Our laboratory customers pick bacterial colonies by hand from agar trays into 96-well plates. We need a benchtop automated colony picker with a plate stacker, standing on its own table, to do this unattended.

1. Volume: 40 machines a year. Aim for £30,000 of parts and labour each, and no more than £20,000 of tooling in all.
2. It finds and picks colonies anywhere on the agar of two square trays. They measure 245 x 245 x 22 mm, with the agar surface 6 mm above the underside. The touch lands within 0.5 mm of the colony's centre.
3. Each colony goes into its own well. Plates are ANSI/SLAS, 127.76 x 85.48 x 14.35 mm, with a 2.41 mm flange and wells at 9 mm pitch.
4. It runs two separate batches, each of at least 50 open plates or 40 lidded ones. Waiting plates stay put if power or air fails.
5. Whatever touches a colony is washed in water, bleach and ethanol, then dried, before the next pick. It also comes out without tools.
6. The work area is treated with germicidal UV between runs. No UV may escape, and opening the machine stops it. EN 61010-1 applies.
7. The access opens with one hand, under 40 N, and stays open.
8. With its 17-inch screen it fits 3.4 m of wall, 1.0 m of depth and 2.3 m of height. Mass is at most 400 kg.
9. A compressor 400 mm wide and 480 mm high stows in the table, put in from one end.
10. Supplies are 230 V single phase and air at 6 bar. Rooms are at 10 to 40 °C, and surfaces are wiped with mild detergent.
11. We are a small machine builder with machining, sheet metal, welding and assembly. Regular suppliers offer casting, moulding, forming, extrusion, rubber, springs, printing, electronics and finishing.

The designer's answer:

## What the trays and plates dictate

The tray's rim stands 22 − 6 = 16 mm above the agar. If many tips share one head, a working tip must drop more than 16 mm below its neighbours, or they hit the rim. The wells fix the tip pitch at 9 mm.

The head must visit two trays, three baths, a dryer and two plate positions. As laid out, these need 840 mm of travel along the machine and 317 mm across it. I provide 860 and 330 mm, with 40 mm of lift.

## Choosing what moves

| Question | Chosen | Alternative | Why it loses |
|---|---|---|---|
| Travel | head on an overhead gantry | bed moves under the head | about 1.0 m of stations moved by 0.84 m needs 1.84 m inside, not 1.33 m; the machine grows to 3.5 m against 3.4 m, and open baths slosh |
| Picking | 96 pins, fired singly | one needle | a wash and dry for every colony, not for every 96 |
| Plate store | stacked cassettes | a shelf for each plate | with 9 mm for shelf and gripper, (2,300 − 1,166) / 23.4 gives 48 plates, under the 50 asked |
| End covers | vacuum formed | injection moulded | two moulds of this size would consume the tooling money |

A beam between the end frames carries the long axis, then the cross arm, then the vertical slide. Linear motors with encoders drive the first two on size 15 ball rails. A 5 mm lead ball screw drives the lift, and its motor's brake holds the head without power. Polyurethane buffers end the travels.

## Firing one pin among 96

Each pin is its own piston, with a valve above it. The stroke is 18 mm, so idle tips pass 2 mm above the rim when one touches the agar.

- Air: a 4.96 mm piston has 19.3 mm² of area; at 2 bar it pushes with 3.9 N.
- Spring: at 0.06 N/mm it returns the pin with 0.4 N at rest and 1.5 N fully fired. Air therefore has 2.6 times the spring's force when fully fired, and 2.3 times at the start, where it acts only through the 2.5 mm port.
- Aim: 0.04 mm of play at the piston and 0.1 mm at the guide let a fired tip wander 0.2 mm.

The pistons have no seals. This saves 96 small seals and their friction, but costs some leakage.

## A head that slides out

The head slides out to the rear after one thumbscrew is undone, so its 96 air ports need a face seal. A silicone O-ring sits above each port and presses a 1 mm PET plate onto the head. The fitted head squeezes each ring by 0.25 mm, or 17%. A bevel on the head lifts the plate as it enters, and unequal ears prevent reversed fitting.

## Letting down one plate at a time

In each cassette the stack rests on two sprung teeth. They reach 1.3 mm under the plate on each side, or 0.7 mm if it lies fully to one side. To feed:

1. Air jaws grip the lowest plate while a fork rises to it. Horns on the fork spread the teeth.
2. The jaws open, the fork sinks one plate, and the jaws grip the next.
3. The fork sinks further. The teeth close above the fed plate, and the jaws release the stack onto them.

A pusher carries the plate to the head. On the way it drives the lid up 11° ledges, where spring plungers hold it; the returning plate collects it. The lane is 86.2 mm wide, 0.72 mm over the plate, and a bronze finger presses the plate to one side.

## Door and heat

The door is 5 mm smoked acrylic, which absorbs germicidal UV and lets the user watch. It grows more than the steel behind it: (70 − 12) x 10⁻⁶ x 525 mm x 20 K = 0.6 mm at the outermost hinge screw, between 20 and 40 °C. Holes of 5.5 mm round M4 screws allow 0.75 mm. A steel rail spreads the gas struts' thrust along the acrylic.

## Materials and processes at 40 a year

| Pieces | Material | Process | What it asks |
|---|---|---|---|
| Table walls, panels | steel DC01 | laser, bend, powder coat | holes clear of bends, open corners |
| Frame | S235 tube 30 x 30 x 4 | saw, tap, weld | mitres; walls thick enough for M4 threads |
| Beam, cross arm, cassette uprights | aluminium 6063-T6 | extrude, saw; mill the gantry's rail seats | one constant section |
| Head, holster, carriage, receivers | aluminium 6061-T6 | mill, anodise | round inside corners, few set-ups |
| Pins | stainless 316 | turn, grind | plain diameters |
| Forks, horns, dryer | stainless 304 | laser; bend forks and dryer | flat blanks |
| End covers; baths | ABS; PP | vacuum form | 3° and 4° of draft, one wall |
| Door | acrylic | laser, hot bend | 10 mm inner radius |
| Catches; their teeth | 301 spring strip; acetal | laser; saw from bevelled strip | flat leaf; constant section |

Rails, motors, cylinders, valves, lamps, safety devices and controls are bought. The 24 V loads, without the controller and relays, add up to about 208 W if all run together, so a 320 W supply serves.

## Order of assembly

Weld the table and fit its feet; weld the frame and bolt it on. Fit the electrics, then the bed with its light box and dryer. Build the gantry aside and hang it in the frame. Add lanes, lifts and cassettes, then panels and door. Load the baths and slide in the finished head. Close the back and fit the screen last.

## Check against the brief

| Need | Verdict |
|---|---|
| 1 Cost, tooling | not costed; formed covers, sheet work and bought axes serve it, but parts and labour have to be priced against £30,000, and tooling against £20,000, before release |
| 2 Whole agar | to be tested: the camera's axis stops 22.5 mm short of the agar's front edge, so its view must be at least 45 mm wide there; with a narrower view, turning the tray round and imaging again covers the strip |
| 2 Within 0.5 mm | to be tested; the pins use 0.2 mm |
| 3 Wells and plates | met: 8 x 12 pins at 9 mm |
| 4 Capacity | met: 880 mm of stack / 14.35 = 61 open plates; 40 lidded ones may take 22 mm each |
| 4 Power or air failure | met at rest; **missed** during a feed: if power or air fails while the jaws hold the stack and the teeth are spread, it can drop up to about 17 mm onto the fed plate. Before release the jaws must be closed by springs and opened by air, so that they grip when either fails; the spring force for a full stack has to be worked out, and may ask for larger clamps, and cassettes must then be changed with the air on, or the closed jaws catch the plates above the teeth |
| 5 Wash and dry | three brush baths and a dryer whose fan blows unheated air; result to be tested. A halogen lamp in the dryer could ignite ethanol from the pins or the bath, so there is none; this saves 75 W, but the longer drying time has to be tested. The ethanol vapour that reaches the motors and lamps has to be worked out against the roof fan's flow |
| 5 No tools | met: one thumbscrew |
| 6 UV, stopping, EN 61010-1 | UV **missed** as drawn: the lamp shines through the 50 mm high plate opening onto 52 mm of lane that lies open above, between left cover and cassettes. The opening needs a shutter that closes during UV treatment, and is then the first place to measure UV. Door switches cut drives and lamps, but lifting out a cassette bares a fork and stops nothing, so each cassette needs a switch that also cuts both, but keeps the air on that holds the jaws open. The rest of EN 61010-1 is to be tested |
| 7 Opening force | met by calculation: (11 − 4) N m / 0.54 m = 13 N, under 40 N; open, the struts exceed the weight by about 9 N m |
| 8 Space | met: 3.00 m long of 3.4 m; 0.91 m deep with the door open and 0.97 m as it swings, of 1.0 m; 2,046 mm high of 2.3 m |
| 8 Mass | estimated at 346 kg; to be weighed |
| 9 Compressor | met: the end opening is 450 x 540 mm, for 400 x 480 mm |
| 10 Supplies | met: 230 V inlet, 6 bar with regulators |
| 10 Temperature, wiping | the door's fixings are met; the rest to be tested |

The model doesn't yet include the changes needed before release: its jaws still lack the closing springs, the plate opening its shutter and the cassettes their switches.

Trade-offs I accept:

- Not every pin reaches every spot. In the last 2 mm along the agar's rear edge the front row of 12 cannot be used, so the software must allot pins.
- The O-rings press with about 220 N, and the head rubs on both the PET plate and the holster, so at a friction of 0.3 it needs roughly 2 x 220 x 0.3 = 130 N to start sliding; this pull has to be measured.
- The lid ledges suit 2.41 and 6.10 mm flanges. Plates with 7.62 mm flanges need other ramps.
- Acrylic parts must not be wiped with ethanol.

design.py (build123d, millimetres) builds the pieces and their assembly, and ends with product, the parts list, where each made piece names the folder of its shop programs. Its other words: bodies: what moves as one, the first standing still; joins: how the copies of a body hold; joints: a tree, each at 0 in the pose drawn; stops: copies that meet at the end of a range; loops: pins that close a linkage; couples: gears, screws, belts and cables; followers: pushed along until they touch; springs: their two ends; cables: drawn only; order: each copy with the way it comes from, and how far; show: about six seconds of the product at work; bends: pressed aside as the other moves; limbs: a latch, tab or flap that bends as part of its piece; yearly: how many are made in a year; spec: the ratings, loads, sizes and flows of such a product. Part 1 of 6:

FILE: design.py
"""Colony picker with a two-lane plate stacker, on its table. The front faces -x, the stacker is at +y."""
from math import cos, hypot, radians, sin, tan

from build123d import *


CUT, ADD = Mode.SUBTRACT, Mode.ADD
UP, DOWN = Location(), Rot(180, 0, 0)
NEAR, FAR = Plane.XZ.location, Plane((0, 0, 0), (-1, 0, 0), (0, 1, 0)).location
REAR, FRONT = Plane.YZ.location, Plane((0, 0, 0), (0, -1, 0), (-1, 0, 0)).location
TURNED = Rot(0, 0, 180)
SHEET, WASHER_T = 2, 0.8
G18 = 9.73  # G1/8 pipe thread
PITCH = {3: 0.5, 4: 0.7, 5: 0.8, 6: 1, 8: 1.25, G18: 0.907, 12: 1.75, 14: 1, 22: 1, 30: 1.5}
CORE = {3: 2.5, 4: 3.3, 5: 4.2, 6: 5, 8: 6.8, G18: 8.8, 12: 10.2}
CLEAR = {3: 3.4, 4: 4.5, 5: 5.5, 6: 6.6, 8: 9, 12: 13.5, 14: 14.3, 22: 22.3, 30: 30.5}
BUTTON, CAP = "ISO7380", "ISO4762"
HEADS = {BUTTON: {3: (5.7, 1.65), 4: (7.6, 2.2), 5: (9.5, 2.75)}, CAP: {3: (5.5, 3), 4: (7, 4), 5: (8.5, 5), 6: (10, 6), 8: (13, 8)}}
AT, SHANK = {}, {}  # by name: the places of a piece's copies; a threaded piece's kind, diameter and length


def pair(half, middle=0):
    return [middle - half, middle + half]


def row(count, pitch, middle=0):
    return [middle + (i - (count - 1) / 2) * pitch for i in range(count)]


def on(frames, xs=0, ys=0, zs=0, way=UP):
    """A place at every x, y and z of every frame."""
    frames, xs, ys, zs = (v if isinstance(v, list) else [v] for v in (frames, xs, ys, zs))
    return [f * Pos(x, y, z) * way for f in frames for x in xs for y in ys for z in zs]


def screws(name, kind, d, length, seats):
    """A set of threaded pieces, each placed by the face that its head bears on."""
    AT[name], SHANK[name] = seats, (kind, d, length)


def shifted(points, gap):
    """The polyline that runs at a gap to the left of the points."""
    points = [Vector(p) for p in points]
    normals = [(b - a).normalized().rotate(Axis.Z, 90) for a, b in zip(points, points[1:])]
    return [p + (m + n) * gap / (1 + m.dot(n)) for p, m, n in zip(points, normals[:1] + normals, normals + normals[-1:])]


# Table
TABLE_W, TABLE_L, TABLE_Z, TABLE_R, PLINTH = 590, 1730, 845, 25, 50
TOP_T, SKIRT_H, SKIRT_T, SKIRT_GAP, OVERHANG, RETURN, FLANGE = 5, 25, 5, 1, 6, 60, 35
WALL_H = TABLE_Z - TOP_T - PLINTH
PLATE_T, FOOT_IN, TOP_SCREW_IN, ARM_PLATE_H, LIP_T = 12, 40, 12, 470, 2.5
HATCH_W, HATCH_H, HATCH_Z, HATCH_LAP, HATCH_LATCH = 432, 244, 216, 8, (21, 77)
CABLE_HOLE, CABLE_HOLE_D = (232, 619), 66
END_OPENING, END_OPENING_Z = (450, 540), 417
TABLE = Pos(0, TABLE_L / 2, 0)
CORNERS = [TABLE * Pos(x * (TABLE_W / 2 - SHEET), y * (TABLE_L / 2 - SHEET)) * Rot(0, 0, 90 * i) for i, (x, y) in enumerate([(-1, -1), (1, -1), (1, 1), (-1, 1)])]
HATCH = Pos(0, 0, HATCH_Z) * NEAR
AT["Right end"] = on(UP, 0, 0, PLINTH)
AT["Left end"] = on(UP, 0, TABLE_L, PLINTH, TURNED)
AT["Table side"] = on([TABLE, TABLE * TURNED], TABLE_W / 2, 0, PLINTH)
AT["Table floor"] = on(TABLE, 0, 0, PLINTH + SHEET)
AT["Corner plate"] = on(CORNERS, 0, 0, [PLINTH + 2 * SHEET, TABLE_Z - TOP_T - PLATE_T])
AT["Table top"] = on(TABLE, 0, 0, TABLE_Z - TOP_T)
AT["Skirt"] = on(TABLE, 0, 0, TABLE_Z - TOP_T - SKIRT_H)
screws("Foot", "levelling foot", 12, 60, on(CORNERS, FOOT_IN, FOOT_IN, 20, DOWN))
AT["Lock nut"] = on(CORNERS, FOOT_IN, FOOT_IN, PLINTH + SHEET, DOWN)
AT["Top washer"] = on(CORNERS, TOP_SCREW_IN, TOP_SCREW_IN, TABLE_Z) + on(TABLE, pair(279), pair(630), TABLE_Z)
AT["Side nut"] = on(AT["Top washer"][4:], 0, 0, -TOP_T - SHEET, DOWN)
screws("Top screw", BUTTON, 5, 14, on(AT["Top washer"], 0, 0, 1.2))
AT["Hatch"] = [HATCH]
AT["Hatch lip"] = on(HATCH, 0, HATCH_LAP - HATCH_H / 2, -LIP_T) + on(HATCH, 0, -HATCH_H / 2, -2 * LIP_T)
AT["Hatch latch"] = on(HATCH, 0, 68, SHEET)
AT["Grommet"] = on(UP, CABLE_HOLE[0], 0, CABLE_HOLE[1], NEAR)

# Filter-regulator
REGULATOR_X, REGULATOR_OUT, REGULATOR_Z, PORT_DROP = 81, 30, 680, 20
AT["Regulator bracket"] = on(UP, REGULATOR_X, 0, REGULATOR_Z)
screws("Bracket screw", BUTTON, 4, 8, on(AT["Regulator bracket"], pair(20), -SHEET, 27, NEAR))
screws("Regulator", "filter-regulator", 30, 12, on(AT["Regulator bracket"], 0, -REGULATOR_OUT, 0, DOWN))
AT["Gauge"], AT["Bowl"] = on(AT["Regulator"], 0, 20, 32, FAR), AT["Regulator"]
AT["Regulator nut"] = on(AT["Regulator bracket"], 0, -REGULATOR_OUT, SHEET)

# Arm, shelf and monitor
BLOCK_X, BLOCK_Z, BLOCK_W, BLOCK_D, BLOCK_H, SOCKET_DEPTH = -222, 797, 86, 56, 192, 100
ARM_D, ARM_WALL, ARM_BEND, ARM_RISE, ARM_REACH, ARM_SWING, ARM_OUT = 38, 2, 76, 263, 470, 264.5, 29
BOSS_L, BOSS_W, BOSS_ABOVE, BOSS_BELOW, CARRIER_T = 70, 48, 22, 25, 10
SHELF_L, SHELF_W, SHELF_T, TAB_L, TAB_W, SHELF_SKEW = 795, 172, 3, 304, 140, 5.5
SHELF_Z = BLOCK_Z - SOCKET_DEPTH + ARM_RISE + BOSS_ABOVE + CARRIER_T
SCREEN_W, SCREEN_H, SCREEN_TILT = 410, 245, 4
STAND_FOOT, STAND_TOP = Vector(48, 0, 30), Vector(4, 0, 113)
SOCKET = Pos(BLOCK_X, -ARM_OUT, BLOCK_Z)
ARM = SOCKET * Pos(0, 0, -SOCKET_DEPTH) * Rot(0, 0, ARM_SWING)
SHELF = Pos(-356, -590, SHELF_Z) * Rot(0, 0, SHELF_SKEW)
AT["Arm block"], AT["Arm"], AT["Shelf"] = [SOCKET], [ARM], [SHELF]
AT["Arm plate"] = on(UP, BLOCK_X, SHEET, TABLE_Z - TOP_T - PLATE_T, FAR)
screws("Block screw", CAP, 6, 60, on(UP, pair(33, BLOCK_X), 6.5 - BLOCK_D, pair(41, BLOCK_Z - 82), NEAR))
screws("Set screw", "ISO4026", 8, 20, on(SOCKET, -ARM_D / 2 - 20, 0, -20, FRONT))
AT["Boss"] = on(ARM, ARM_REACH, 0, ARM_RISE, REAR)
AT["Arm cap"] = on(AT["Boss"], 0, 0, BOSS_L / 2)
screws("Boss screw", CAP, 6, 55, on(ARM, pair(18, ARM_REACH), 0, ARM_RISE - BOSS_BELOW, DOWN))
AT["Carrier"] = on(SHELF, 0, 0, -CARRIER_T)
screws("Shelf screw", BUTTON, 5, 12, on(SHELF, pair(66, -SHELF_W / 2), pair(81), SHELF_T))
AT["Monitor"] = AT["Monitor base"] = AT["Monitor strut"] = on(UP, -259, -592, SHELF_Z + SHELF_T, Rot(0, 0, 2))

# Robot frame; its datum is under the middle of the bottom bars
ROBOT_Z, FRAME_L, FRAME_H, REAR_X, FRONT_X, BROW_X, KNEE_Z = 900, 1390, 682, 285, -382, -257, 205
UPPER_SLANT, LOWER_SLANT, TUBE, TUBE_WALL, TUBE_R = 61, 60, 30, 4, 5
OUTLINE = [(REAR_X, 0), (REAR_X, FRAME_H), (BROW_X, FRAME_H), (FRONT_X, FRAME_H - (BROW_X - FRONT_X) * tan(radians(UPPER_SLANT))),
           (FRONT_X, KNEE_Z), (FRONT_X + KNEE_Z / tan(radians(LOWER_SLANT)), 0)]
MEMBERS = ["Rear post", "Top bar", "Upper slant", "Front post", "Lower slant", "Bottom bar"]
TURNS = [90, 90, UPPER_SLANT, 90 - UPPER_SLANT, 90 - LOWER_SLANT, LOWER_SLANT]
END_Y, INNER_Y, MULLION_Y, HINGE_RAIL_X = FRAME_L / 2 - TUBE / 2, FRAME_L / 2 - TUBE, -455, -70
FRONT_RAIL_X, REAR_RAIL_X, PAN_RAIL_X, RAIL_HOLES = -343, REAR_X - TUBE / 2, -230, row(6, 240)
CROSS_BAR_YS, CROSS_BAR_X, BEARER_Z = [290, 645], -340, KNEE_Z - TUBE
MOUNT_D, TAB, TAB_T = 25, 26, 4
ROBOT = Pos(0, 790, ROBOT_Z)


def face_of(edge, y):
    """The outer face of a frame member: x runs along it from its first corner, z points out."""
    (x0, z0), (x1, z1) = OUTLINE[edge], OUTLINE[(edge + 1) % 6]
    return ROBOT * Plane((x0, y, z0), (x1 - x0, 0, z1 - z0), (z1 - z0, 0, x0 - x1)).location


for edge, member in enumerate(MEMBERS):
    AT[member] = [face_of(edge, y) for y in pair(END_Y)]
AT["Upper slant"] += [face_of(2, MULLION_Y)]
AT["Mullion bar"] = on(ROBOT, HINGE_RAIL_X - TUBE / 2, MULLION_Y, FRAME_H, TURNED)
AT["Rail"] = [ROBOT * Pos(x, -INNER_Y, z) * Rot(0, 0, 90) for x, z in [
    (PAN_RAIL_X, TUBE), (REAR_RAIL_X, TUBE), (FRONT_RAIL_X, KNEE_Z), (REAR_RAIL_X, KNEE_Z), (HINGE_RAIL_X, FRAME_H), (REAR_RAIL_X, FRAME_H)]]
AT["Cross bar"] = on(ROBOT, CROSS_BAR_X, CROSS_BAR_YS, BEARER_Z)
AT["Mount"] = on(ROBOT, pair(225), pair(END_Y), TABLE_Z - ROBOT_Z)
screws("Mount screw", CAP, 8, 20, on(AT["Mount"], 0, 0, -TOP_T, DOWN))

# End covers and their latches
COVER_GAP, COVER_DEPTH, COVER_WALL, COVER_DRAFT, COVER_CORNER, COVER_EDGE, COVER_REAR, COVER_TOP, COVER_BROW = 0.3, 45, 3.4, 3, 20, 15, 315, 675, 448
LATCH_XS, LATCH_Z, LATCH_FACE, LATCH_BODY, LATCH_DEPTH, PAWL_T, PAWL_UP = [-175, 205], 561, (52, 108), (36, 88), 54, 3, 32
SERVICE_WINDOW, LANE_WINDOW, WINDOW_R, LANE_WINDOW_R = (48, 266, 33, 188), (-209, 37, -20, 280), 3.5, 6.5  # open below, so that the cover lifts off the lanes
COVER_Y = FRAME_L / 2 + COVER_DEPTH
AT["Right cover"], AT["Left cover"] = on(ROBOT, 0, -FRAME_L / 2, 0, NEAR), on(ROBOT, 0, FRAME_L / 2, 0, NEAR)
AT["Latch"] = on(ROBOT, LATCH_XS, -COVER_Y, LATCH_Z, NEAR) + on(ROBOT, LATCH_XS, COVER_Y, LATCH_Z, FAR)
AT["Latch bracket"] = on(AT["Latch"], 0, -15, -COVER_WALL, DOWN)
screws("Latch screw", BUTTON, 5, 16, on(AT["Latch bracket"], 0, 0, LATCH_DEPTH))
AT["Pawl"] = on(AT["Latch"], 0, PAWL_UP, -LATCH_DEPTH, Rot(0, 180, 0)) + on(AT["Hatch latch"], 0, 21, -2 * SHEET, Rot(0, 180, 0))
screws("Pawl screw", BUTTON, 5, 8, on(AT["Pawl"], 0, 0, PAWL_T))
SILLS = on(on(ROBOT, [-232, 200], -FRAME_L / 2, 0, TURNED) + on(ROBOT, [-232, 200], FRAME_L / 2), way=Rot(COVER_DRAFT, 0, 0))
AT["Tab"] = on(SILLS, 0, TAB / 2 + 0.3, COVER_WALL) + on(AT["Latch"], 0, FRAME_H - TUBE - TAB / 2 - LATCH_Z, -LATCH_DEPTH)
screws("Cover screw", BUTTON, 4, 8, on(SILLS, 0, TAB / 2 + 0.3, 0, DOWN))
AT["Lane filler"] = on(ROBOT, sum(LANE_WINDOW[:2]) / 2, FRAME_L / 2, 6, FAR)

# Service panel
SERVICE_Y, PANEL_T, ISOLATOR_W, ISOLATOR_BODY, TERMINAL_BOX, JACK_POST_H = 735, 4, 65, 45, (178, 116, 56), 5
CONNECTORS = {  # flange, cut-out and screw centres: IEC 60320 C14 with fuse drawer, IEC 60320 sheet F outlet, D-sub shell B
    "Inlet": ((44, 34), (27.5, 31.5), 36), "Outlet": ((50, 28), (32.5, 24.8), 40), "Data socket": ((53, 12.6), (41.6, 11.4), 47.04)}
SERVICE = ROBOT * Pos(0, SHEET - SERVICE_Y, 0) * NEAR
AT["Service frame"], AT["Service panel"] = on(ROBOT, 157, -FRAME_L / 2, 0), on(SERVICE, 157, 109, -PANEL_T)
screws("Service screw", BUTTON, 4, 6, on(AT["Service panel"], pair(99), pair(49), PANEL_T + SHEET))
AT["Isolator"] = AT["Isolator handle"] = on(SERVICE, 113, 126)
screws("Isolator screw", BUTTON, 3, 8, on(AT["Isolator"], pair(26), pair(26), 4))
AT["Inlet"], AT["Outlet"] = on(SERVICE, 125, 72), on(SERVICE, 174, row(3, 35, 112))
AT["Data socket"] = on(SERVICE, [209, 231], 128, 0, Rot(0, 0, 90))
screws("Socket screw", BUTTON, 3, 6, [at for name in ("Inlet", "Outlet") for at in on(AT[name], pair(CONNECTORS[name][2] / 2), 0, 3)])
screws("Jack post", "D-sub jack post", 3, 6, on(AT["Data socket"], pair(CONNECTORS["Data socket"][2] / 2), 0, 3))
AT["Lead plug"], AT["Data plug"] = on(AT["Inlet"] + AT["Outlet"][1:], 0, 0, 3), on(AT["Data socket"], 0, 0, 3)
screws("Air inlet", "bulkhead push-in fitting", 14, 20, on(SERVICE, 88, 73))
AT["Inlet nut"] = on(AT["Air inlet"], 0, 0, -PANEL_T, DOWN)
AT["Terminal box"] = on(AT["Service panel"], way=DOWN)
screws("Box screw", BUTTON, 3, 5, on(AT["Terminal box"], pair(TERMINAL_BOX[0] / 2 + 10), pair(20), SHEET))
AT["Box grommet"] = on(AT["Terminal box"], pair(45), 25, TERMINAL_BOX[2])
AT["Mains plug"] = [Pos(278, -32, 705) * REAR, Pos(296, -45, 787) * Rot(0, 0, -15) * REAR]

# Panels and controls
BACK_X, SILL_Z, SILL_STEP, SILL_XS, CONTROL_Y = 313, 240, 226, (-338, -366), MULLION_Y + 10
CONTROL_MID, PANE, PANE_T, ROOF_FAN, DRYER_FAN = (MULLION_Y - END_Y) / 2, (185, 200), 3, 80, 40
CONTROL_W = FRAME_L / 2 + CONTROL_Y + 22  # it runs on under the door, and keeps the UV in
SLANTS = [AT["Upper slant"][0], AT["Upper slant"][2]]
AT["Roof"], AT["Back"], AT["Apron"], AT["Control panel"] = on(ROBOT, 0, 0, FRAME_H), [ROBOT], [ROBOT], on(ROBOT, 0, (CONTROL_W - FRAME_L) / 2)
screws("Roof screw", BUTTON, 4, 8, on(AT["Roof"], REAR_RAIL_X, RAIL_HOLES, SHEET) + on(AT["Roof"], [-200, 0, 100], -END_Y, SHEET)
       + on(AT["Roof"], [0, 100], END_Y, SHEET) + on(AT["Roof"], -200, MULLION_Y, SHEET) + on(AT["Roof"], HINGE_RAIL_X, RAIL_HOLES[0], SHEET))
screws("Back screw", BUTTON, 4, 8, on(ROBOT, REAR_X + SHEET, RAIL_HOLES, [TUBE / 2, FRAME_H - TUBE / 2], REAR))
screws("Apron screw", BUTTON, 4, 8, on(AT["Lower slant"], [40, 190], 0, SHEET))
screws("Control screw", BUTTON, 4, 8, on(SLANTS, [40, 220], 0, SHEET) + on(AT["Front post"][0], [40, 195], 0, SHEET))
AT["Roof fan"] = on(AT["Roof"], 190, -540, 0, DOWN)
screws("Roof fan screw", BUTTON, 4, 35, on(AT["Roof fan"], pair(35.75), pair(35.75), -SHEET, DOWN))
AT["Roof fan nut"] = on(AT["Roof fan"], pair(35.75), pair(35.75), 25)
AT["Pane"] = on(face_of(2, CONTROL_MID), 130, 0, 0, DOWN)
screws("Stop switch", "emergency stop", 22, 35, on(ROBOT, FRONT_X - SHEET, CONTROL_MID, 300, FRONT))
AT["Stop button"] = AT["Stop switch"]
screws("Lamp", "indicator", 22, 30, on(ROBOT, FRONT_X - SHEET, row(3, 45, CONTROL_MID), 395, FRONT))
screws("Key switch", "key switch", 22, 30, on(ROBOT, FRONT_X - SHEET, CONTROL_MID - 65, 300, FRONT))  # overrides the door for teaching, with the UV off
TRAY_Z = 490
AT["Cable tray"] = on(ROBOT, BACK_X - SHEET, 0, TRAY_Z)
screws("Tray screw", BUTTON, 4, 8, on(AT["Cable tray"], SHEET, row(3, 500), 50, REAR))

# Door, hinge and gas struts
DOOR_T, DOOR_BEND, DOOR_GAP, DOOR_LOW, DOOR_OPEN, LEAF_W, KNUCKLE, KNUCKLES = 5, 10, 4, 210, 85, 35, 8, 19
DOOR_L = FRAME_L / 2 - CONTROL_Y - 2
PIVOT = Vector(-92, FRAME_L / 2 - DOOR_L / 2, FRAME_H + SHEET + KNUCKLE / 2)
HINGE = ROBOT * Pos(PIVOT)
STRUT_BOSS, STRUT_BOSS_D, EYE_W, BRACKET_T, STRUT_D = 13, 16, 12, 5, 15
STRUT_TIP = Vector(-61, 0, -27)
STRUT_ROOT = (HINGE.inverse() * face_of(2, PIVOT.Y) * Pos(150, 0, -TUBE / 2)).position
STRUT_LINE = STRUT_TIP - STRUT_ROOT
STRUT_STROKE = (STRUT_TIP.rotate(Axis.Y, DOOR_OPEN) - STRUT_ROOT).length - STRUT_LINE.length
STRUT_FACES = [(MULLION_Y + TUBE / 2 - PIVOT.Y, 1), (INNER_Y - PIVOT.Y, -1)]
AT["Door"] = AT["Fixed leaf"] = AT["Door leaf"] = [HINGE]
screws("Hinge screw", BUTTON, 4, 10, on(AT["Roof"], HINGE_RAIL_X, RAIL_HOLES[1:], 2 * SHEET))
AT["Strut boss"] = [HINGE * Plane(STRUT_ROOT + (0, y, 0), STRUT_LINE, (0, s, 0)).location for y, s in STRUT_FACES]
AT["Strut tube"] = AT["Strut rod"] = on(AT["Strut boss"], 0, 0, STRUT_BOSS + EYE_W / 2)
AT["Strut bracket"] = [HINGE * Pos(STRUT_TIP + (0, y + s * STRUT_BOSS, 0)) * Rot(0, 0, 90 - 90 * s) for y, s in STRUT_FACES]
screws("Strut pin", "shoulder screw ISO 7379 6 x 12", 5, 9.5, on(AT["Strut boss"], [0, STRUT_LINE.length], 0, STRUT_BOSS))
DOOR_IN = FRAME_H + DOOR_GAP - PIVOT.Z
DOOR_RAIL_W, DOOR_RAIL_T, DOOR_RAIL_L, LOCK_Y = 48, 4, INNER_Y - MULLION_Y - TUBE / 2 - 4, -280
AT["Door rail"] = on(HINGE, STRUT_TIP.X, sum(y for y, _ in STRUT_FACES) / 2, DOOR_IN - DOOR_RAIL_T)
AT["Lock plate"] = on(ROBOT, FRONT_X - DOOR_GAP, LOCK_Y, 256, REAR)
AT["Door washer"] = (on(HINGE, -21, row(6, 210), DOOR_IN + DOOR_T) + on(AT["Door rail"], 0, row(6, 196), DOOR_RAIL_T + DOOR_T)
                     + on(AT["Lock plate"], pair(20), 0, -DOOR_T, DOWN))
AT["Door seal"] = [face_of(edge, END_Y) * Pos(118, 0) for edge in (2, 3)]
AT["Door nut"] = on(AT["Door washer"][:6], 0, 0, -DOOR_T - SHEET, DOWN)
screws("Door screw", BUTTON, 4, 14, on(AT["Door washer"], 0, 0, WASHER_T))
AT["Handle"] = on(ROBOT, FRONT_X - DOOR_GAP - DOOR_T, PIVOT.Y, 262, FRONT)
screws("Handle screw", BUTTON, 5, 12, on(AT["Handle"], pair(70), 0, -DOOR_T, DOWN))
AT["Bumper"] = on(ROBOT, FRONT_X - SHEET, pair(520, PIVOT.Y), 216, REAR)
AT["Door switch"], AT["Door lock"] = (on(ROBOT, -357, y, SILL_Z + SHEET) for y in (-380, LOCK_Y))
AT["Magnet"] = on(ROBOT, FRONT_X - DOOR_GAP, -380, 249, REAR)

# Bed, light table, baths and dryer
BED_T, BED_END, TRAY, TRAY_H, DIFFUSER_T, HOLDER_T = 10, 267, 245, 22, 3, 10
TRAY_PITCH, HOLDER, LIGHT_BOX = 255, (300, 545), (250, 590, 90)
WASH_Y, BATH_X, BATH_PITCH, BATH, BATH_H, BATH_WALL, BATH_DRAFT, BATH_R, BATH_RIM = -480, -68, 104, (82, 122), 35, 1.4, 4, 12, (100, 140)
DRYER_X, DRYER_WINDOW_X, DRYER, KERB_T, CABLE_WAY_Y, CABLE_WAY_D = 179, -34, (160, 140, 33), 6, -700, 40
DIFFUSER_SEAL_T, CLAMP_T, KNOBS, KNOB_H = 1, 5, (137, 260), 6
BED = ROBOT * Pos(0, 0, KNEE_Z + BED_T)
LIGHT = BED * Pos(0, -56, 0)
AT["Bed"], AT["Kerb"], AT["Bed grommet"] = on(BED, 0, 0, -BED_T), [BED], on(BED, 0, CABLE_WAY_Y, KERB_T)
screws("Bed screw", BUTTON, 4, 25, on(BED, [FRONT_RAIL_X, REAR_RAIL_X], RAIL_HOLES[:4], KERB_T))
AT["Light box"] = on(LIGHT, 0, 0, -BED_T - LIGHT_BOX[2])
screws("Light screw", BUTTON, 4, 10, on(LIGHT, pair(LIGHT_BOX[0] / 2 + 12), pair(180), -BED_T - SHEET, DOWN))
AT["Light tube"] = on(AT["Light box"], pair(55), 0, SHEET)
AT["Diffuser seal"], AT["Diffuser"] = [LIGHT], on(LIGHT, 0, 0, DIFFUSER_SEAL_T)
AT["Tray holder"] = on(AT["Diffuser"], 0, 0, DIFFUSER_T)
AT["Tray clamp"] = [AT["Tray holder"][0] * Pos(-KNOBS[0], y, HOLDER_T + CLAMP_T / 2) * way for y, way in zip(pair(KNOBS[1]), (UP, DOWN))]
AT["Agar tray"] = on(AT["Tray holder"], 0, pair(TRAY_PITCH / 2))
AT["Bath holder"], AT["Bath"] = on(BED, BATH_X, WASH_Y), on(BED, row(3, BATH_PITCH, BATH_X), WASH_Y)
AT["Brush"] = on(AT["Bath"], 0, 0, BATH_WALL)
screws("Holder knob", "knurled screw", 5, 20, on(AT["Tray holder"], KNOBS[0], pair(KNOBS[1]), HOLDER_T) + on(AT["Bath holder"], pair(BATH_PITCH / 2), -80, HOLDER_T))
screws("Clamp knob", "knurled screw", 5, 25, on(AT["Tray holder"], -KNOBS[0], pair(KNOBS[1]), HOLDER_T + CLAMP_T))
AT["Dryer"] = on(BED, DRYER_X, WASH_Y)
screws("Dryer screw", BUTTON, 4, 10, on(AT["Dryer"], 0, pair(DRYER[1] / 2 + 11), SHEET))
AT["Dryer fan"] = on(AT["Dryer"], 52, 0, DRYER[2])
screws("Dryer fan screw", BUTTON, 3, 16, on(AT["Dryer fan"], pair(16), pair(16), 10))
AT["Dryer fan nut"] = on(AT["Dryer fan"], pair(16), pair(16), -SHEET, DOWN)

# Electrics under the bed
UNITS = {"Supply": (115, 215, 50), "Controller": (130, 200, 45), "Safety relay": (23, 100, 100), "Valve block": (60, 90, 45), "Dump valve": (30, 60, 60),
         "Lamp relays": (54, 80, 60), "Head regulator": (40, 40, 70), "Door switch": (16, 36, 13), "Door lock": (24, 80, 26), "Plate sensor": (12, 24, 20)}
PAN_UNITS, SILL_UNITS = list(UNITS)[:7], ["Door switch", "Door lock"]
LAMPS = {"Light tube": (533, 16, 30), "UV tube": (915, 26, 26)}  # length, diameter, height of the axis
BOARD, BOARD_T, BOARD_HOLES, STANDOFF = (80, 60), 1.6, (70, 50), 10
PAN = ROBOT * Pos(0, 0, TUBE + SHEET)
AT["Pan"] = on(PAN, 0, 0, -SHEET)
screws("Pan screw", BUTTON, 4, 8, on(PAN, [PAN_RAIL_X, REAR_RAIL_X], RAIL_HOLES[::5] + RAIL_HOLES[2:4]))
AT["Controller"], AT["Safety relay"], AT["Supply"] = (on(PAN, x, -440) for x in (-150, -50, 45))
AT["Lamp relays"], AT["Valve block"], AT["Head regulator"], AT["Dump valve"] = on(PAN, -50, -230), on(PAN, 120, 60), on(PAN, 200, 60), on(PAN, 200, -100)
AT["Valve board"] = on(PAN, 120, -180, STANDOFF - SHEET)
AT["Standoff"] = on(AT["Valve board"], pair(BOARD_HOLES[0] / 2), pair(BOARD_HOLES[1] / 2), -STANDOFF)
screws("Board screw", BUTTON, 3, 6, on(AT["Standoff"], 0, 0, STANDOFF + BOARD_T))

# Head: 8 x 12 pins at the pitch of a 96-well plate
PIN_PITCH, PIN_STROKE, PIN_OUT, PISTON_D, PISTON_H, GUIDE_D, GUIDE_H, COLLAR_D, TIP_D, PORT_D = 9, 18, 25, 5, 5, 3, 8, 3.8, 1, 2
PISTON_PLAY, GUIDE_PLAY = 0.04, 0.1  # the guide's play vents the room under the piston
HEAD_W, HEAD_L, HEAD_H, HEAD_R, HEAD_PLATE_T = 96, 124, 38, 8, 6
EARS = (-HEAD_L / 2 - 4, HEAD_L / 2 + 7)  # unequal, so that the head goes in one way round
SEAL_T, SEAL_FLOAT, RING_CORD, RING_SEAT_D, RING_SEAT_DEPTH = 1, 0.2, 1.5, 5.2, 1.25  # rings of 40 Shore A: 96 of them press with about 220 N
SPRING_D, SPRING_WIRE, SPRING_COILS, SPRING_FREE, SPRING_FITTED = 4.7, 0.3, 14, 32, HEAD_H - GUIDE_H - PISTON_H
HOLSTER_WALL, HOLSTER_H, HOLSTER_L, HOLSTER_PLAY, MANIFOLD_T, GALLERY_Y, GALLERY_END, VALVE_L = 12, 25, 160, 0.3, 15, -58, 36, 144
HEAD_X, HEAD_Y, HEAD_Z, LEAD_IN, LEAD_IN_ANGLE = BATH_X, WASH_Y, 335, 1.5, 15
PIN_XS, PIN_YS = row(8, PIN_PITCH), row(12, PIN_PITCH)
HEAD = ROBOT * Pos(HEAD_X, HEAD_Y, HEAD_Z)
MANIFOLD = HEAD * Pos(0, 0, HEAD_PLATE_T + SEAL_T)
HOLSTER_X = -HEAD_W / 2 - HOLSTER_WALL
AT["Head body"] = AT["Head plate"] = [HEAD]
AT["Pin"], AT["Pin spring"] = on(HEAD, PIN_XS, PIN_YS), on(HEAD, PIN_XS, PIN_YS, GUIDE_H - HEAD_H)
screws("Head screw", "slotted cheese head screw DIN 84", 3, 10, on(HEAD, row(5, 18), pair(56.5), HEAD_PLATE_T - 2.5))
AT["Manifold"], AT["Port ring"] = [MANIFOLD], on(MANIFOLD, PIN_XS, PIN_YS, RING_SEAT_DEPTH / 2)
AT["Holster"] = AT["Seal plate"] = on(MANIFOLD, 0, 0, -SEAL_T)
screws("Holster screw", CAP, 4, 25, on(MANIFOLD, [-48, 42], pair(74), MANIFOLD_T))
AT["Valve strip"] = on(MANIFOLD, PIN_XS, 0, MANIFOLD_T)
screws("Valve screw", CAP, 3, 12, on(AT["Valve strip"], 0, pair(VALVE_L / 2 - 4), 6))
screws("Air fitting", "push-in fitting", G18, 6, on(MANIFOLD, HOLSTER_X, GALLERY_Y, MANIFOLD_T / 2, FRONT))
AT["Nylon washer"] = on(HEAD, PIN_PITCH, HOLSTER_L / 2, -10, FAR)
screws("Thumbscrew", "knurled screw", 5, 25, on(AT["Nylon washer"], 0, 0, 1))
PILLAR_H, PIN_BOARD, PIN_BOARD_HOLES = 50, (104, 150), (92, 90)
STRIP_PLUGS = [(x, y) for x in pair(37) for y in row(4, 33, -6)]
AT["Pin board"] = on(MANIFOLD, -2, 0, MANIFOLD_T + PILLAR_H)
BOARD_PILLARS = on(AT["Pin board"], pair(PIN_BOARD_HOLES[0] / 2), pair(PIN_BOARD_HOLES[1] / 2), -PILLAR_H)
screws("Pin board screw", BUTTON, 4, 8, on(BOARD_PILLARS, 0, 0, PILLAR_H + BOARD_T))

# Gantry. Each axis has a frame with x along its travel and z out of the face that carries its rails.
# The screws of the gantry, struts, pushers and forks go in with thread locker.
RAIL_W, RAIL_H, RAIL_PITCH, BLOCK_LEN, BLOCK_WIDE, STACK_H, BLOCK_HOLES, BUFFER_D = 15, 12.5, 60, 58, 34, 24, 26, 20
BUFFER_H, END_STOP, SEAT_DEPTH, CHAIN_BRACKET, CHAIN_END = 15, (34, 14, 22), 1.5, (105, 30, 3), (24, 24, 12)
TRACK_W, TRACK_H, COIL_L, COIL_W = 40, 8, 110, 44
BEAM_X, BEAM_W, BEAM_H, BEAM_FLANGE, WEB, PROFILE_R = -10, 150, 58, 25, 8, 0.6
CROSS_ARM_L, CROSS_ARM_W, CROSS_ARM_H, CROSS_ARM_X, ARM_OFFSET = 490, 150, 41, -15, -70
LONG_RANGE, CROSS_RANGE, LIFT_STROKE = (-10, 850), (-112, 218), 40
LONG_GAUGE, CROSS_GAUGE, LIFT_GAUGE, BLOCK_SPAN, ARM_ROW = 110, 80, 96, 80, 27
CARRIAGE, CARRIAGE_T, COLUMN_W, COLUMN_T, COLUMN_FACE, COLUMN_LOW, NOTCH_W, NOTCH_Z = 130, 10, 124, 12, -116, -11, 72, 117
SLIDE_T, SLIDE_TOP, LIFT_Z, NUT_Z, NUT_H, MOTOR_MOUNT_T, LEAD, SCREW_D, SCREW_L, CAMERA_X = 10, 111, 81, 71, 25, 8, 5, 8, 104, 82
SLIDE_FACE, SCREW_Y, SLIDE_LOW = COLUMN_FACE + STACK_H, COLUMN_FACE + STACK_H / 2, HEAD_PLATE_T + SEAL_T + MANIFOLD_T
BEAM_Z = FRAME_H - TUBE - BEAM_H
CARRIAGE_Z = BEAM_Z - 2 * STACK_H - WEB - CARRIAGE_T - HEAD_Z
RAIL_L = {"Long": LONG_RANGE[1] - LONG_RANGE[0] + BLOCK_SPAN + BLOCK_LEN, "Cross": CROSS_RANGE[1] - CROSS_RANGE[0] + BLOCK_LEN, "Lift": LIFT_STROKE + BLOCK_LEN}
TRACK_L = {"Long": 980, "Cross": 440}
BEAM = ROBOT * Plane((BEAM_X, 0, BEAM_Z), (0, 1, 0), (0, 0, -1)).location
SADDLE = BEAM * Pos(HEAD_Y + ARM_OFFSET, 0, 0)
LONG = SADDLE * Pos(sum(LONG_RANGE) / 2, 0, 0)
CROSS = ROBOT * Pos(CROSS_ARM_X, HEAD_Y + ARM_OFFSET, BEAM_Z - STACK_H - WEB) * DOWN
TROLLEY = CROSS * Pos(HEAD_X - CROSS_ARM_X, 0, 0)
LIFTED = HEAD * Plane((0, COLUMN_FACE, LIFT_Z), (0, 0, 1), (0, 1, 0)).location
LIFT = LIFTED * Pos(-LIFT_STROKE / 2, 0, 0)
AT["Beam"], AT["Cross arm"], AT["Carriage"] = [BEAM], [CROSS], on(TROLLEY, 0, 0, STACK_H)
screws("Beam screw", CAP, 4, 12, on(BEAM, pair(END_Y), pair(BEAM_W / 2 + 7) + pair(BEAM_W / 2 + 18), 6 - BEAM_H))
for axis, frame, gauge in [("Long", LONG, LONG_GAUGE), ("Cross", CROSS, CROSS_GAUGE), ("Lift", LIFT, LIFT_GAUGE)]:
    AT[axis + " rail"] = on(frame, 0, pair(gauge / 2))
AT["Long block"], AT["Cross block"] = on(SADDLE, pair(BLOCK_SPAN / 2), pair(LONG_GAUGE / 2)), on(TROLLEY, 0, pair(CROSS_GAUGE / 2))
AT["Lift block"] = on(LIFTED, 0, pair(LIFT_GAUGE / 2))
AT["Long track"], AT["Long coil"], AT["Cross track"], AT["Cross coil"] = [LONG], [SADDLE], [CROSS], [TROLLEY]
screws("Long rail screw", CAP, 4, 14, on(AT["Long rail"], row(17, RAIL_PITCH), 0, 7.5))
screws("Cross rail screw", CAP, 4, 14, on(AT["Cross rail"], row(7, RAIL_PITCH), 0, 7.5))
screws("Track screw", CAP, 4, 10, on(LONG, row(4, 320), 0, 3.5) + on(CROSS, [-200, 40, 200], 0, 3.5))
screws("Lift rail screw", CAP, 4, 16, on(AT["Lift rail"], row(2, RAIL_PITCH), 0, 7.5))
BLOCK_PATTERN = (pair(BLOCK_HOLES / 2), pair(BLOCK_HOLES / 2))
screws("Arm screw", BUTTON, 4, 12, on(AT["Long block"], *BLOCK_PATTERN, STACK_H + WEB) + on(SADDLE, pair(ARM_ROW), pair(12), STACK_H + WEB))
screws("Carriage screw", CAP, 4, 14, on(AT["Cross block"], *BLOCK_PATTERN, STACK_H + CARRIAGE_T) + on(TROLLEY, pair(40), pair(12), STACK_H + CARRIAGE_T))
screws("Slide screw", CAP, 4, 14, on(AT["Lift block"], *BLOCK_PATTERN, STACK_H + SLIDE_T))
AT["End stop"] = [rail * turn * Pos(RAIL_L[axis] / 2 + BUFFER_H, 0) for axis in TRACK_L for rail in AT[axis + " rail"] for turn in (TURNED, UP)]
screws("Stop screw", CAP, 5, 25, on(AT["End stop"], [16, 28], 0, END_STOP[2] - 4.5))
screws("Buffer", "polyurethane buffer", 5, 7, on(AT["End stop"], 0, 0, STACK_H / 2, FRONT) + on(AT["Lift rail"][0], pair(RAIL_L["Lift"] / 2 + BUFFER_D / 2)))
AT["Chain bracket"] = [CROSS * Pos(CROSS_ARM_L / 2 - 4, 0, -WEB) * DOWN, CROSS * Pos(150, -62, -WEB) * DOWN * Rot(0, 0, 90),
                       TROLLEY * Pos(33, -62, STACK_H + CARRIAGE_T) * Rot(0, 0, -90)]
screws("Chain bracket screw", BUTTON, 4, 10, on(AT["Chain bracket"], [-35, -20], 0, CHAIN_BRACKET[2]))
AT["Chain end"] = (on(AT["Cable tray"], -35, -130, SHEET, Rot(0, 0, 90)) + on(AT["Chain bracket"][0], 45, 0, CHAIN_BRACKET[2], Rot(0, 0, 90))
                   + on(AT["Chain bracket"][1], 45, 0, 0, DOWN * Rot(0, 0, 90)) + on(AT["Chain bracket"][2], 45, 0, CHAIN_BRACKET[2], Rot(0, 0, 90)))
screws("Chain screw", BUTTON, 4, 8, on(AT["Chain end"], pair(6), 0, SHEET))
AT["Column"], AT["Slide"] = on(HEAD, 0, COLUMN_FACE, 0, NEAR), on(HEAD, 0, SLIDE_FACE + SLIDE_T, 0, NEAR)
screws("Column screw", CAP, 6, 22, on(HEAD, pair(50), COLUMN_FACE - COLUMN_T / 2, CARRIAGE_Z + CARRIAGE_T))
AT["Motor mount"] = on(HEAD, 0, SCREW_Y, NOTCH_Z)
AT["Lift motor"] = AT["Ball screw"] = on(AT["Motor mount"], 0, 0, MOTOR_MOUNT_T)
screws("Motor screw", CAP, 3, 8, on(AT["Motor mount"], pair(15.5), pair(15.5), 3.5, DOWN))
screws("Motor mount screw", CAP, 4, 16, on(HEAD, pair(28), COLUMN_FACE - COLUMN_T / 2, NOTCH_Z + MOTOR_MOUNT_T))
AT["Nut block"], AT["Ball nut"] = on(HEAD, 0, SCREW_Y, NUT_Z), on(HEAD, 0, SCREW_Y, NUT_Z + NUT_H)
screws("Nut screw", CAP, 3, 10, on(AT["Ball nut"], pair(12), 0, 4))
screws("Nut block screw", CAP, 4, 18, on(HEAD, pair(17), SLIDE_FACE + SLIDE_T, NUT_Z + 8, FAR))
screws("Manifold screw", CAP, 5, 25, on(MANIFOLD, pair(20), SLIDE_FACE + SLIDE_T / 2, 0, DOWN))
AT["Camera"] = on(HEAD, CAMERA_X, SLIDE_FACE + SLIDE_T, 84, FAR)
screws("Camera screw", CAP, 3, 14, on(AT["Camera"], 0, pair(10), -SLIDE_T, DOWN))
HOOD_Y, HOOD_L, HOOD_X, HOOD_DROP = 115, 960, -156, 57
AT["Lamp hood"] = on(ROBOT, HOOD_X, HOOD_Y, FRAME_H - TUBE - 6)
screws("Hood screw", BUTTON, 4, 8, on(AT["Lamp hood"], BEAM_X - BEAM_W / 2 - 11 - HOOD_X, row(3, 440), -SHEET, DOWN))
AT["UV tube"] = on(AT["Lamp hood"], 27, 0, -SHEET, DOWN)
for name, units in ("Unit screw", PAN_UNITS), ("Sill screw", SILL_UNITS):
    screws(name, BUTTON, 4, 8, [at for unit in units for at in on(AT[unit], 0, pair(UNITS[unit][1] / 2 + 6), SHEET)])
screws("Lamp screw", BUTTON, 4, 8, [at for name in ("Light tube", "UV tube") for at in on(AT[name], 0, pair(LAMPS[name][0] / 2 + 6), SHEET)])

# Nuts pressed into thin sheet, and an earth of its own for each metal piece that carries mains parts
CLINCHED = {"Right end": AT["Bracket screw"], "Cable tray": AT["Tray screw"] + AT["Chain screw"][:2], "Pan": AT["Unit screw"], "Apron": AT["Sill screw"],
            "Light box": AT["Lamp screw"][:4], "Lamp hood": AT["Lamp screw"][4:]}
STUDDED = {"Pan": on(PAN, 225, -570), "Light box": on(AT["Light box"], 0, -275, SHEET), "Lamp hood": on(AT["Lamp hood"], 56, -400, -SHEET, TURNED * DOWN),
           "Service panel": on(AT["Service panel"], 62, -42, 0, DOWN)}
HOSTS = {"Clinch nut": [host for host, seats in CLINCHED.items() for _ in seats], "Earth stud": list(STUDDED)}
AT["Clinch nut"] = on(sum(CLINCHED.values(), []), 0, 0, -2 * SHEET, DOWN)
AT["Earth washer"] = sum(STUDDED.values(), []) + on(BED, 80, -600, -BED_T, DOWN)
AT["Earth stud"] = on(AT["Earth washer"][:3], 0, 0, -SHEET) + on(AT["Earth washer"][3], 0, 0, -PANEL_T)
AT["Earth lug"], AT["Earth nut"] = on(AT["Earth washer"], 0, 0, WASHER_T), on(AT["Earth washer"][:4], 0, 0, 2 * WASHER_T)
screws("Earth screw", BUTTON, 4, 8, on(AT["Earth lug"][4], 0, 0, WASHER_T))

# Stacker. A lane's frame lies on its floor, at the inner end. Its widths take the SBS plate, 127.76 x 85.48.
PLATE_L, PLATE_W, PLATE_H, LANE_CLEAR = 127.76, 85.48, 14.35, 86.2
STACKER_X, LANE_W, LANE_Y, LANE_L, FLOOR_L, FLOOR_T, CHANNEL_H, CHANNEL_T, LIP_X, LANE_SCREW_X = -86, 120, 270, 905, 868, 3, 52, 4, 42, 49
GUIDE_L, GUIDE_T, STOP_Y, RAMP_L, RAMP_H, LEDGE, FINGER_Y, FINGER_SEAT, FINGER_T = 290, 10, 26, 150, 45, 1.6, 145, 3.5, 0.3
RAMP_W, RECESS_DEPTH, INSERT, LINK_L = (LANE_W - LANE_CLEAR) / 2, 8, (52, 22, 5), 83
LEDGE_LOW, LEDGE_NOSE, LEDGE_SLOPE, LEDGE_R, LID_STOP = 6.6, 7.2, 11, 4, 3  # the nose passes over a 2.41 or 6.10 SBS flange, and under the lid's rim at 7.85
PICK_Y, RETURN_Y, FEED_Y = STOP_Y + 64, 615, 775
PUSHER_GAP, PUSHER_DROP, POST_H, POST_L, RUNNER_L = 131, 23, 10.5, 12, 60
PUSHER_HOME, PUSHER_END = PICK_Y - 1.5, FEED_Y + 3
FORK_W, FORK_L, TINE_T, FORK_DROP, FORK_STROKE, CYLINDER_H, CRADLE_DROP, CRADLE_L = 88.4, 90, 3, 104, 40, 64, 178, 300
CRADLE_END, DUCT_Z, DUCT_D, FORK_HOLES = CRADLE_L / 2 + 2 * SHEET + 0.5, -82, 24, (22, pair(10))
RECEIVER_H, RECEIVER_L, RECEIVER_Y, MOUTH = 38, 346, (RETURN_Y + FEED_Y) / 2, 2.5
BAY_W, BAY_L, CASSETTE_T, UPRIGHT_Z, UPRIGHT_H, UPRIGHT_T, UPRIGHT_LEG, LEG_T, REBATE, PASSAGE = 86.8, 128.6, 6, 116, 800, 2, 26, 4, 22, 22
CATCH_FOOT, CATCH_T, TOOTH_SPAN, TOOTH_X, TOOTH_Z, TOOTH_H, GROOVE, SIDE_LEAD = 60, 0.3, 38, 41.4, 36, 10, 1.4, 0.8
HORN_T, HORN_UP, HORN_LAP, JAW, JAW_Z, JAW_STROKE, GRIPPER_H = 1.5, 24, 30, (60, 6), 40, 3, 20
HOUSING_W, HOUSING_YS, HOUSING_LOW, SHOULDER_Z, HOUSING_TOP, NOSE_R = 278, (500, 938), -90, 26, 63, 16
LANE_Z, CHANNEL_Z = BEARER_Z + CHANNEL_H + FLOOR_T, -CHANNEL_H - FLOOR_T
SIDE_X, END_AT = BAY_W / 2 + CASSETTE_T, BAY_L / 2 + CASSETTE_T
STACKER = ROBOT * Pos(STACKER_X, LANE_Y, LANE_Z)
LANES = on(STACKER, pair(LANE_W / 2))
BAYS = on(LANES, 0, [RETURN_Y, FEED_Y])
HALVES = [bay * turn for bay in BAYS for turn in (UP, TURNED)]
AT["Channel"], AT["Lane floor"], AT["Belt axis"] = on(LANES, 0, 0, CHANNEL_Z), on(LANES, 0, 0, -FLOOR_T), on(LANES, 0, 0, CHANNEL_Z + CHANNEL_T)
screws("Channel screw", BUTTON, 4, 10, on(AT["Belt axis"], pair(30), [y - LANE_Y for y in CROSS_BAR_YS]))
screws("Axis screw", BUTTON, 4, 10, on(AT["Channel"], 0, [150, 500, RECEIVER_Y], 0, DOWN))
AT["Runner"] = AT["Pusher"] = on(LANES, 0, PUSHER_HOME, -PUSHER_DROP)
screws("Pusher screw", BUTTON, 3, 6, on(AT["Pusher"], 10, pair(20), SHEET))
AT["Guide"] = on(LANES, 0, 0, GUIDE_T / 2) + on(LANES, 0, 0, GUIDE_T / 2, Rot(0, 180, 0))
screws("Guide screw", BUTTON, 4, 20, on(LANES, pair(LANE_SCREW_X), [13, 200, 275], GUIDE_T))
AT["Finger"] = on(LANES, LANE_CLEAR / 2 + FINGER_SEAT, FINGER_Y, GUIDE_T / 2)
screws("Finger screw", BUTTON, 3, 8, on(AT["Finger"], -FINGER_T, pair(7), 0, FRONT))
AT["Rear ramp"], AT["Front ramp"] = on(LANES, LANE_CLEAR / 2, GUIDE_L, 0, REAR), on(LANES, -LANE_CLEAR / 2, GUIDE_L, 0, REAR)
screws("Ramp screw", CAP, 4, 50, on(LANES, pair(LANE_SCREW_X), pair(60, GUIDE_L + RAMP_L / 2), RAMP_H - 4.5))
INSERT_X, INSERT_Z, RAMP_WALL = RAMP_L / 2, 24, RAMP_W - RECESS_DEPTH
INSERT_FACES = [(AT["Rear ramp"], RAMP_WALL + INSERT[2], UP), (AT["Front ramp"], -RAMP_WALL - INSERT[2], DOWN)]


def ledge_top(x):
    return LEDGE_NOSE + (RAMP_L - x) * tan(radians(LEDGE_SLOPE))


AT["Ramp insert"] = on(AT["Rear ramp"], INSERT_X, INSERT_Z, RAMP_WALL) + on(AT["Front ramp"], INSERT_X, INSERT_Z, -RAMP_WALL - INSERT[2])
screws("Insert screw", BUTTON, 3, 10, [at for ramps, z, way in INSERT_FACES for at in on(ramps, INSERT_X + 4, INSERT_Z + 6, z, way)])
screws("Lid plunger", "spring plunger 1 N,", 4, 14, [ramp * Pos(x, round(ledge_top(x)) + 5, z) * way for ramps, z, way in INSERT_FACES for ramp in ramps for x in pair(20, INSERT_X)])
AT["Link guide"] = [lane * Pos(0, GUIDE_L + RAMP_L + 1 + LINK_L / 2) * turn for lane in LANES for turn in (UP, TURNED)]
screws("Link screw", BUTTON, 4, 20, on(AT["Link guide"], LANE_SCREW_X, pair(28), GUIDE_T))
AT["Plate sensor"] = on(LANES, 31, [PICK_Y, FEED_Y], CHANNEL_Z + CHANNEL_T)  # they look up through the floor
screws("Sensor screw", BUTTON, 4, 6, on(AT["Plate sensor"], 0, pair(UNITS["Plate sensor"][1] / 2 + 6), SHEET))
AT["Microplate"] = on(LANES[0], 0, PICK_Y)
DECKS = {"Front deck": (-336, STACKER_X - LANE_W - 2), "Rear deck": (STACKER_X + LANE_W + 2, REAR_X - 2)}
AT["Front deck"] = AT["Rear deck"] = on(ROBOT, 0, LANE_Y, BEARER_Z + PILLAR_H)
DECK_PILLARS = on(ROBOT, [-315, -222, 50, 240], CROSS_BAR_YS, BEARER_Z)
BAY_PILLARS = on(LANES, pair(LANE_SCREW_X), row(3, 165, RECEIVER_Y))
screws("Pillar", "hexagon pillar 50 long,", 4, 8, DECK_PILLARS + BAY_PILLARS + BOARD_PILLARS)
screws("Deck screw", BUTTON, 4, 8, on(DECK_PILLARS, 0, 0, PILLAR_H + SHEET))
AT["Receiver"] = on(LANES, 0, RECEIVER_Y, PILLAR_H)
screws("Receiver screw", CAP, 4, 40, on(BAY_PILLARS, 0, 0, PILLAR_H + RECEIVER_H - 4.5))
FEED_HALVES = HALVES[2:4] + HALVES[6:]
AT["Gripper"] = AT["Jaw"] = on(FEED_HALVES, 0, BAY_L / 2, JAW_Z)
screws("Gripper screw", BUTTON, 4, 30, on(FEED_HALVES, pair(22), (FEED_Y - RETURN_Y) / 2, PILLAR_H - GRIPPER_H, DOWN))
screws("End knob", "knurled screw", 6, 30, on(BAYS[1::2], 0, END_AT + 30, 77, FAR))
screws("Side knob", "knurled screw", 5, 12, on(BAYS[0], -SIDE_X - 12, 48, 76, FRONT) + on(BAYS[2], SIDE_X + 12, 48, 76, REAR))
AT["Cradle"] = on(STACKER, 0, RECEIVER_Y, -CRADLE_DROP)
CRADLE_HALVES = AT["Cradle"] + on(AT["Cradle"], way=TURNED)

AT["Duct grommet"] = on(CRADLE_HALVES, 0, CRADLE_END, CRADLE_DROP + DUCT_Z, FAR)
screws("Cradle screw", BUTTON, 4, 8, on(CRADLE_HALVES, LANE_W + SHEET, pair(130), CRADLE_DROP - 30, REAR))
AT["Cylinder"] = AT["Piston"] = on(BAYS, 0, 0, -CRADLE_DROP)
screws("Cylinder screw", BUTTON, 5, 10, on(AT["Cylinder"], pair(20), 0, -SHEET, DOWN))
AT["Return tine"], AT["Feed tine"] = on(HALVES[:2] + HALVES[4:6], 0, 0, -FORK_DROP), on(FEED_HALVES, 0, 0, -FORK_DROP)
AT["Horn"] = on(FEED_HALVES, FORK_W / 2, 0, -0.5, REAR)
screws("Fork screw", BUTTON, 4, 10, on(HALVES, *FORK_HOLES, TINE_T - FORK_DROP))
AT["Stacker side"] = [STACKER * Pos(0, sum(HOUSING_YS) / 2) * turn for turn in (UP, TURNED)]
AT["Stacker end"] = on(STACKER, 0, HOUSING_YS[1])
screws("Housing screw", BUTTON, 4, 8, on(AT["Stacker side"], LANE_W + SHEET, pair(100), 56, REAR))
screws("Lane button", "lit push button", 22, 28, on(AT["Stacker end"], [95, -16], SHEET, -38, FAR))
AT["Panel nut"] = on(AT["Stop switch"] + AT["Lamp"] + AT["Key switch"] + AT["Lane button"], 0, 0, -SHEET, DOWN)
AT["Bezel"] = AT["Lane button"]
AT["Cassette side"], AT["Cassette end"] = on(HALVES, BAY_W / 2, 0, 0, REAR), on(HALVES, 0, BAY_L / 2, 0, FAR)
AT["Upright"], AT["Catch"] = on(HALVES, 0, 0, UPRIGHT_Z), on(HALVES, SIDE_X, 0, 0, REAR)
AT["Tie"] = on(HALVES, BAY_W / 2 + LEG_T, 0, UPRIGHT_Z + UPRIGHT_H - 12, REAR)
screws("End screw", BUTTON, 3, 12, on(AT["Cassette end"], pair(SIDE_X - CASSETTE_T / 2), 72, CASSETTE_T))
screws("Upright screw", BUTTON, 3, 6, on(AT["Cassette side"], pair(51) + pair(59), UPRIGHT_Z + REBATE / 2, CASSETTE_T))
screws("Tie screw", BUTTON, 3, 6, on(AT["Tie"], pair(56), 0, SHEET))
screws("Catch screw", BUTTON, 3, 4, on(AT["Catch"], pair(CATCH_FOOT / 2 - 4), 4.5, CATCH_T))
AT["Tooth"] = AT["Catch"]
screws("Tooth screw", BUTTON, 3, 4, on(AT["Catch"], pair(12), TOOTH_Z - 3.5, CATCH_T))


# Features. Each adds to, or cuts from, the part that is being built.
def slab(xs, ys, zs, r=0, mode=ADD, plane=Plane.XY):
    with BuildSketch(plane.offset(zs[0])) as outline:
        with Locations((sum(xs) / 2, sum(ys) / 2)):
            size = abs(xs[1] - xs[0]), abs(ys[1] - ys[0])
            RectangleRounded(*size, r) if r else Rectangle(*size)
    extrude(outline.sketch, zs[1] - zs[0], dir=plane.z_dir, mode=mode)


def rod(d, zs, places=(UP,), mode=ADD):
    with Locations(*[at * Pos(0, 0, sum(zs) / 2) for at in places]):
        Cylinder(d / 2, abs(zs[1] - zs[0]), mode=mode)


def prism(points, zs, r=0, mode=ADD):
    with BuildSketch(Plane.XY.offset(zs[0])) as outline:
        with BuildLine():
            FilletPolyline(*points, radius=r, close=True) if r else Polyline(*points, close=True)
        make_face()
    extrude(outline.sketch, zs[1] - zs[0], dir=(0, 0, 1), mode=mode)


def turned(points):
    with BuildSketch(Plane.XZ) as profile:
        Polygon(*points, align=None)
    revolve(profile.sketch.faces(), Axis.Z)


def fold(plane, points, width, t=SHEET, r=None):
    """Folded sheet: one face runs through the points, the metal lies to its left, and r is the inner radius."""
    r, near, far = r or t, shifted(points, 0), shifted(points, t)
    lefts = [(b - a).cross(c - b).Z > 0 for a, b, c in zip(near, near[1:], near[2:])]
    with BuildSketch(plane) as section:
        with BuildLine():
            FilletPolyline(*near, radius=[r + t * left for left in lefts])
            FilletPolyline(*far, radius=[r + t * (not left) for left in lefts])
            Line(near[0], far[0])
            Line(near[-1], far[-1])
        make_face()
    extrude(section.sketch, width / 2, both=True)


def lead_in(edge, length):
    """Bevels the edge that runs along x of a frame, the metal lying toward +y and +z."""
    with BuildSketch(Plane(edge * REAR)) as wedge:
        Polygon((0, 0), (LEAD_IN / tan(radians(LEAD_IN_ANGLE)), 0), (0, LEAD_IN), align=None)
    extrude(wedge.sketch, length / 2, both=True, mode=CUT)


def seen_from(piece, name):
    """The places of a name's copies, in the coordinates of the piece."""
    return [AT[piece][0].inverse() * at for at in AT[name]]


def holes(piece, *names, counterbore=0):
    """Clearance holes for these screws."""
    for name in names:
        _, d, length = SHANK[name]
        rod(CLEAR[d], (0, -length), seen_from(piece, name), CUT)
        if counterbore:
            rod(counterbore, (0, 8), seen_from(piece, name), CUT)


def threads(piece, *names, through=0):
    """Tapped holes for these screws: blind, with a run-out, or through so much beyond their tips."""
    for name in names:
        _, d, length = SHANK[name]
        rod(d, (0, -length - (through or 2 * PITCH[d])), seen_from(piece, name), CUT)
        if not through:
            rod(CORE[d], (0, -length - 4 * PITCH[d]), seen_from(piece, name), CUT)


def clinch_holes(piece):
    """Holes for the nuts and earth studs that are pressed into a sheet."""
    for name, d in ("Clinch nut", 5.4), ("Earth stud", 4):
        if places := [at for at, host in zip(seen_from(piece, name), HOSTS[name]) if host == piece]:
            rod(d, pair(PANEL_T), places, CUT)


def window(piece, name, size, r=1):
    """Rectangular openings at the places of a name's copies."""
    for at in seen_from(piece, name):
        slab(pair(size[0] / 2), pair(size[1] / 2), pair(14), r, CUT, Plane(at))


# Table
def end_wall():
    fold(Plane.XY.offset(WALL_H / 2), [(-TABLE_W / 2, RETURN), (-TABLE_W / 2, 0), (TABLE_W / 2, 0), (TABLE_W / 2, RETURN)], WALL_H, r=TABLE_R - SHEET)


def make_right_end():
    with BuildPart() as end:
        end_wall()
        window("Right end", "Hatch", (HATCH_W - 2 * HATCH_LAP, HATCH_H - 2 * HATCH_LAP), 2)
        rod(CABLE_HOLE_D, (0, -SHEET), seen_from("Right end", "Grommet"), CUT)
        holes("Right end", "Block screw")
        clinch_holes("Right end")
    return end.part


def make_left_end():
    with BuildPart() as end:
        end_wall()
        slab(pair(END_OPENING[0] / 2), pair(END_OPENING[1] / 2, END_OPENING_Z - PLINTH), (-SHEET, 0), 10, CUT, Plane.XZ)
    return end.part


def make_table_side():
    with BuildPart() as side:
        fold(Plane.XZ, [(-FLANGE, 0), (0, 0), (0, WALL_H), (-FLANGE, WALL_H)], TABLE_L - 2 * RETURN)
        rod(6.4, (0, -SHEET), seen_from("Table side", "Side nut"), CUT)
    return side.part


def make_table_floor():
    with BuildPart() as floor:
        slab(pair(TABLE_W / 2 - 2 * SHEET), pair(TABLE_L / 2 - SHEET), (0, SHEET), TABLE_R)
        holes("Table floor", "Foot")
    return floor.part
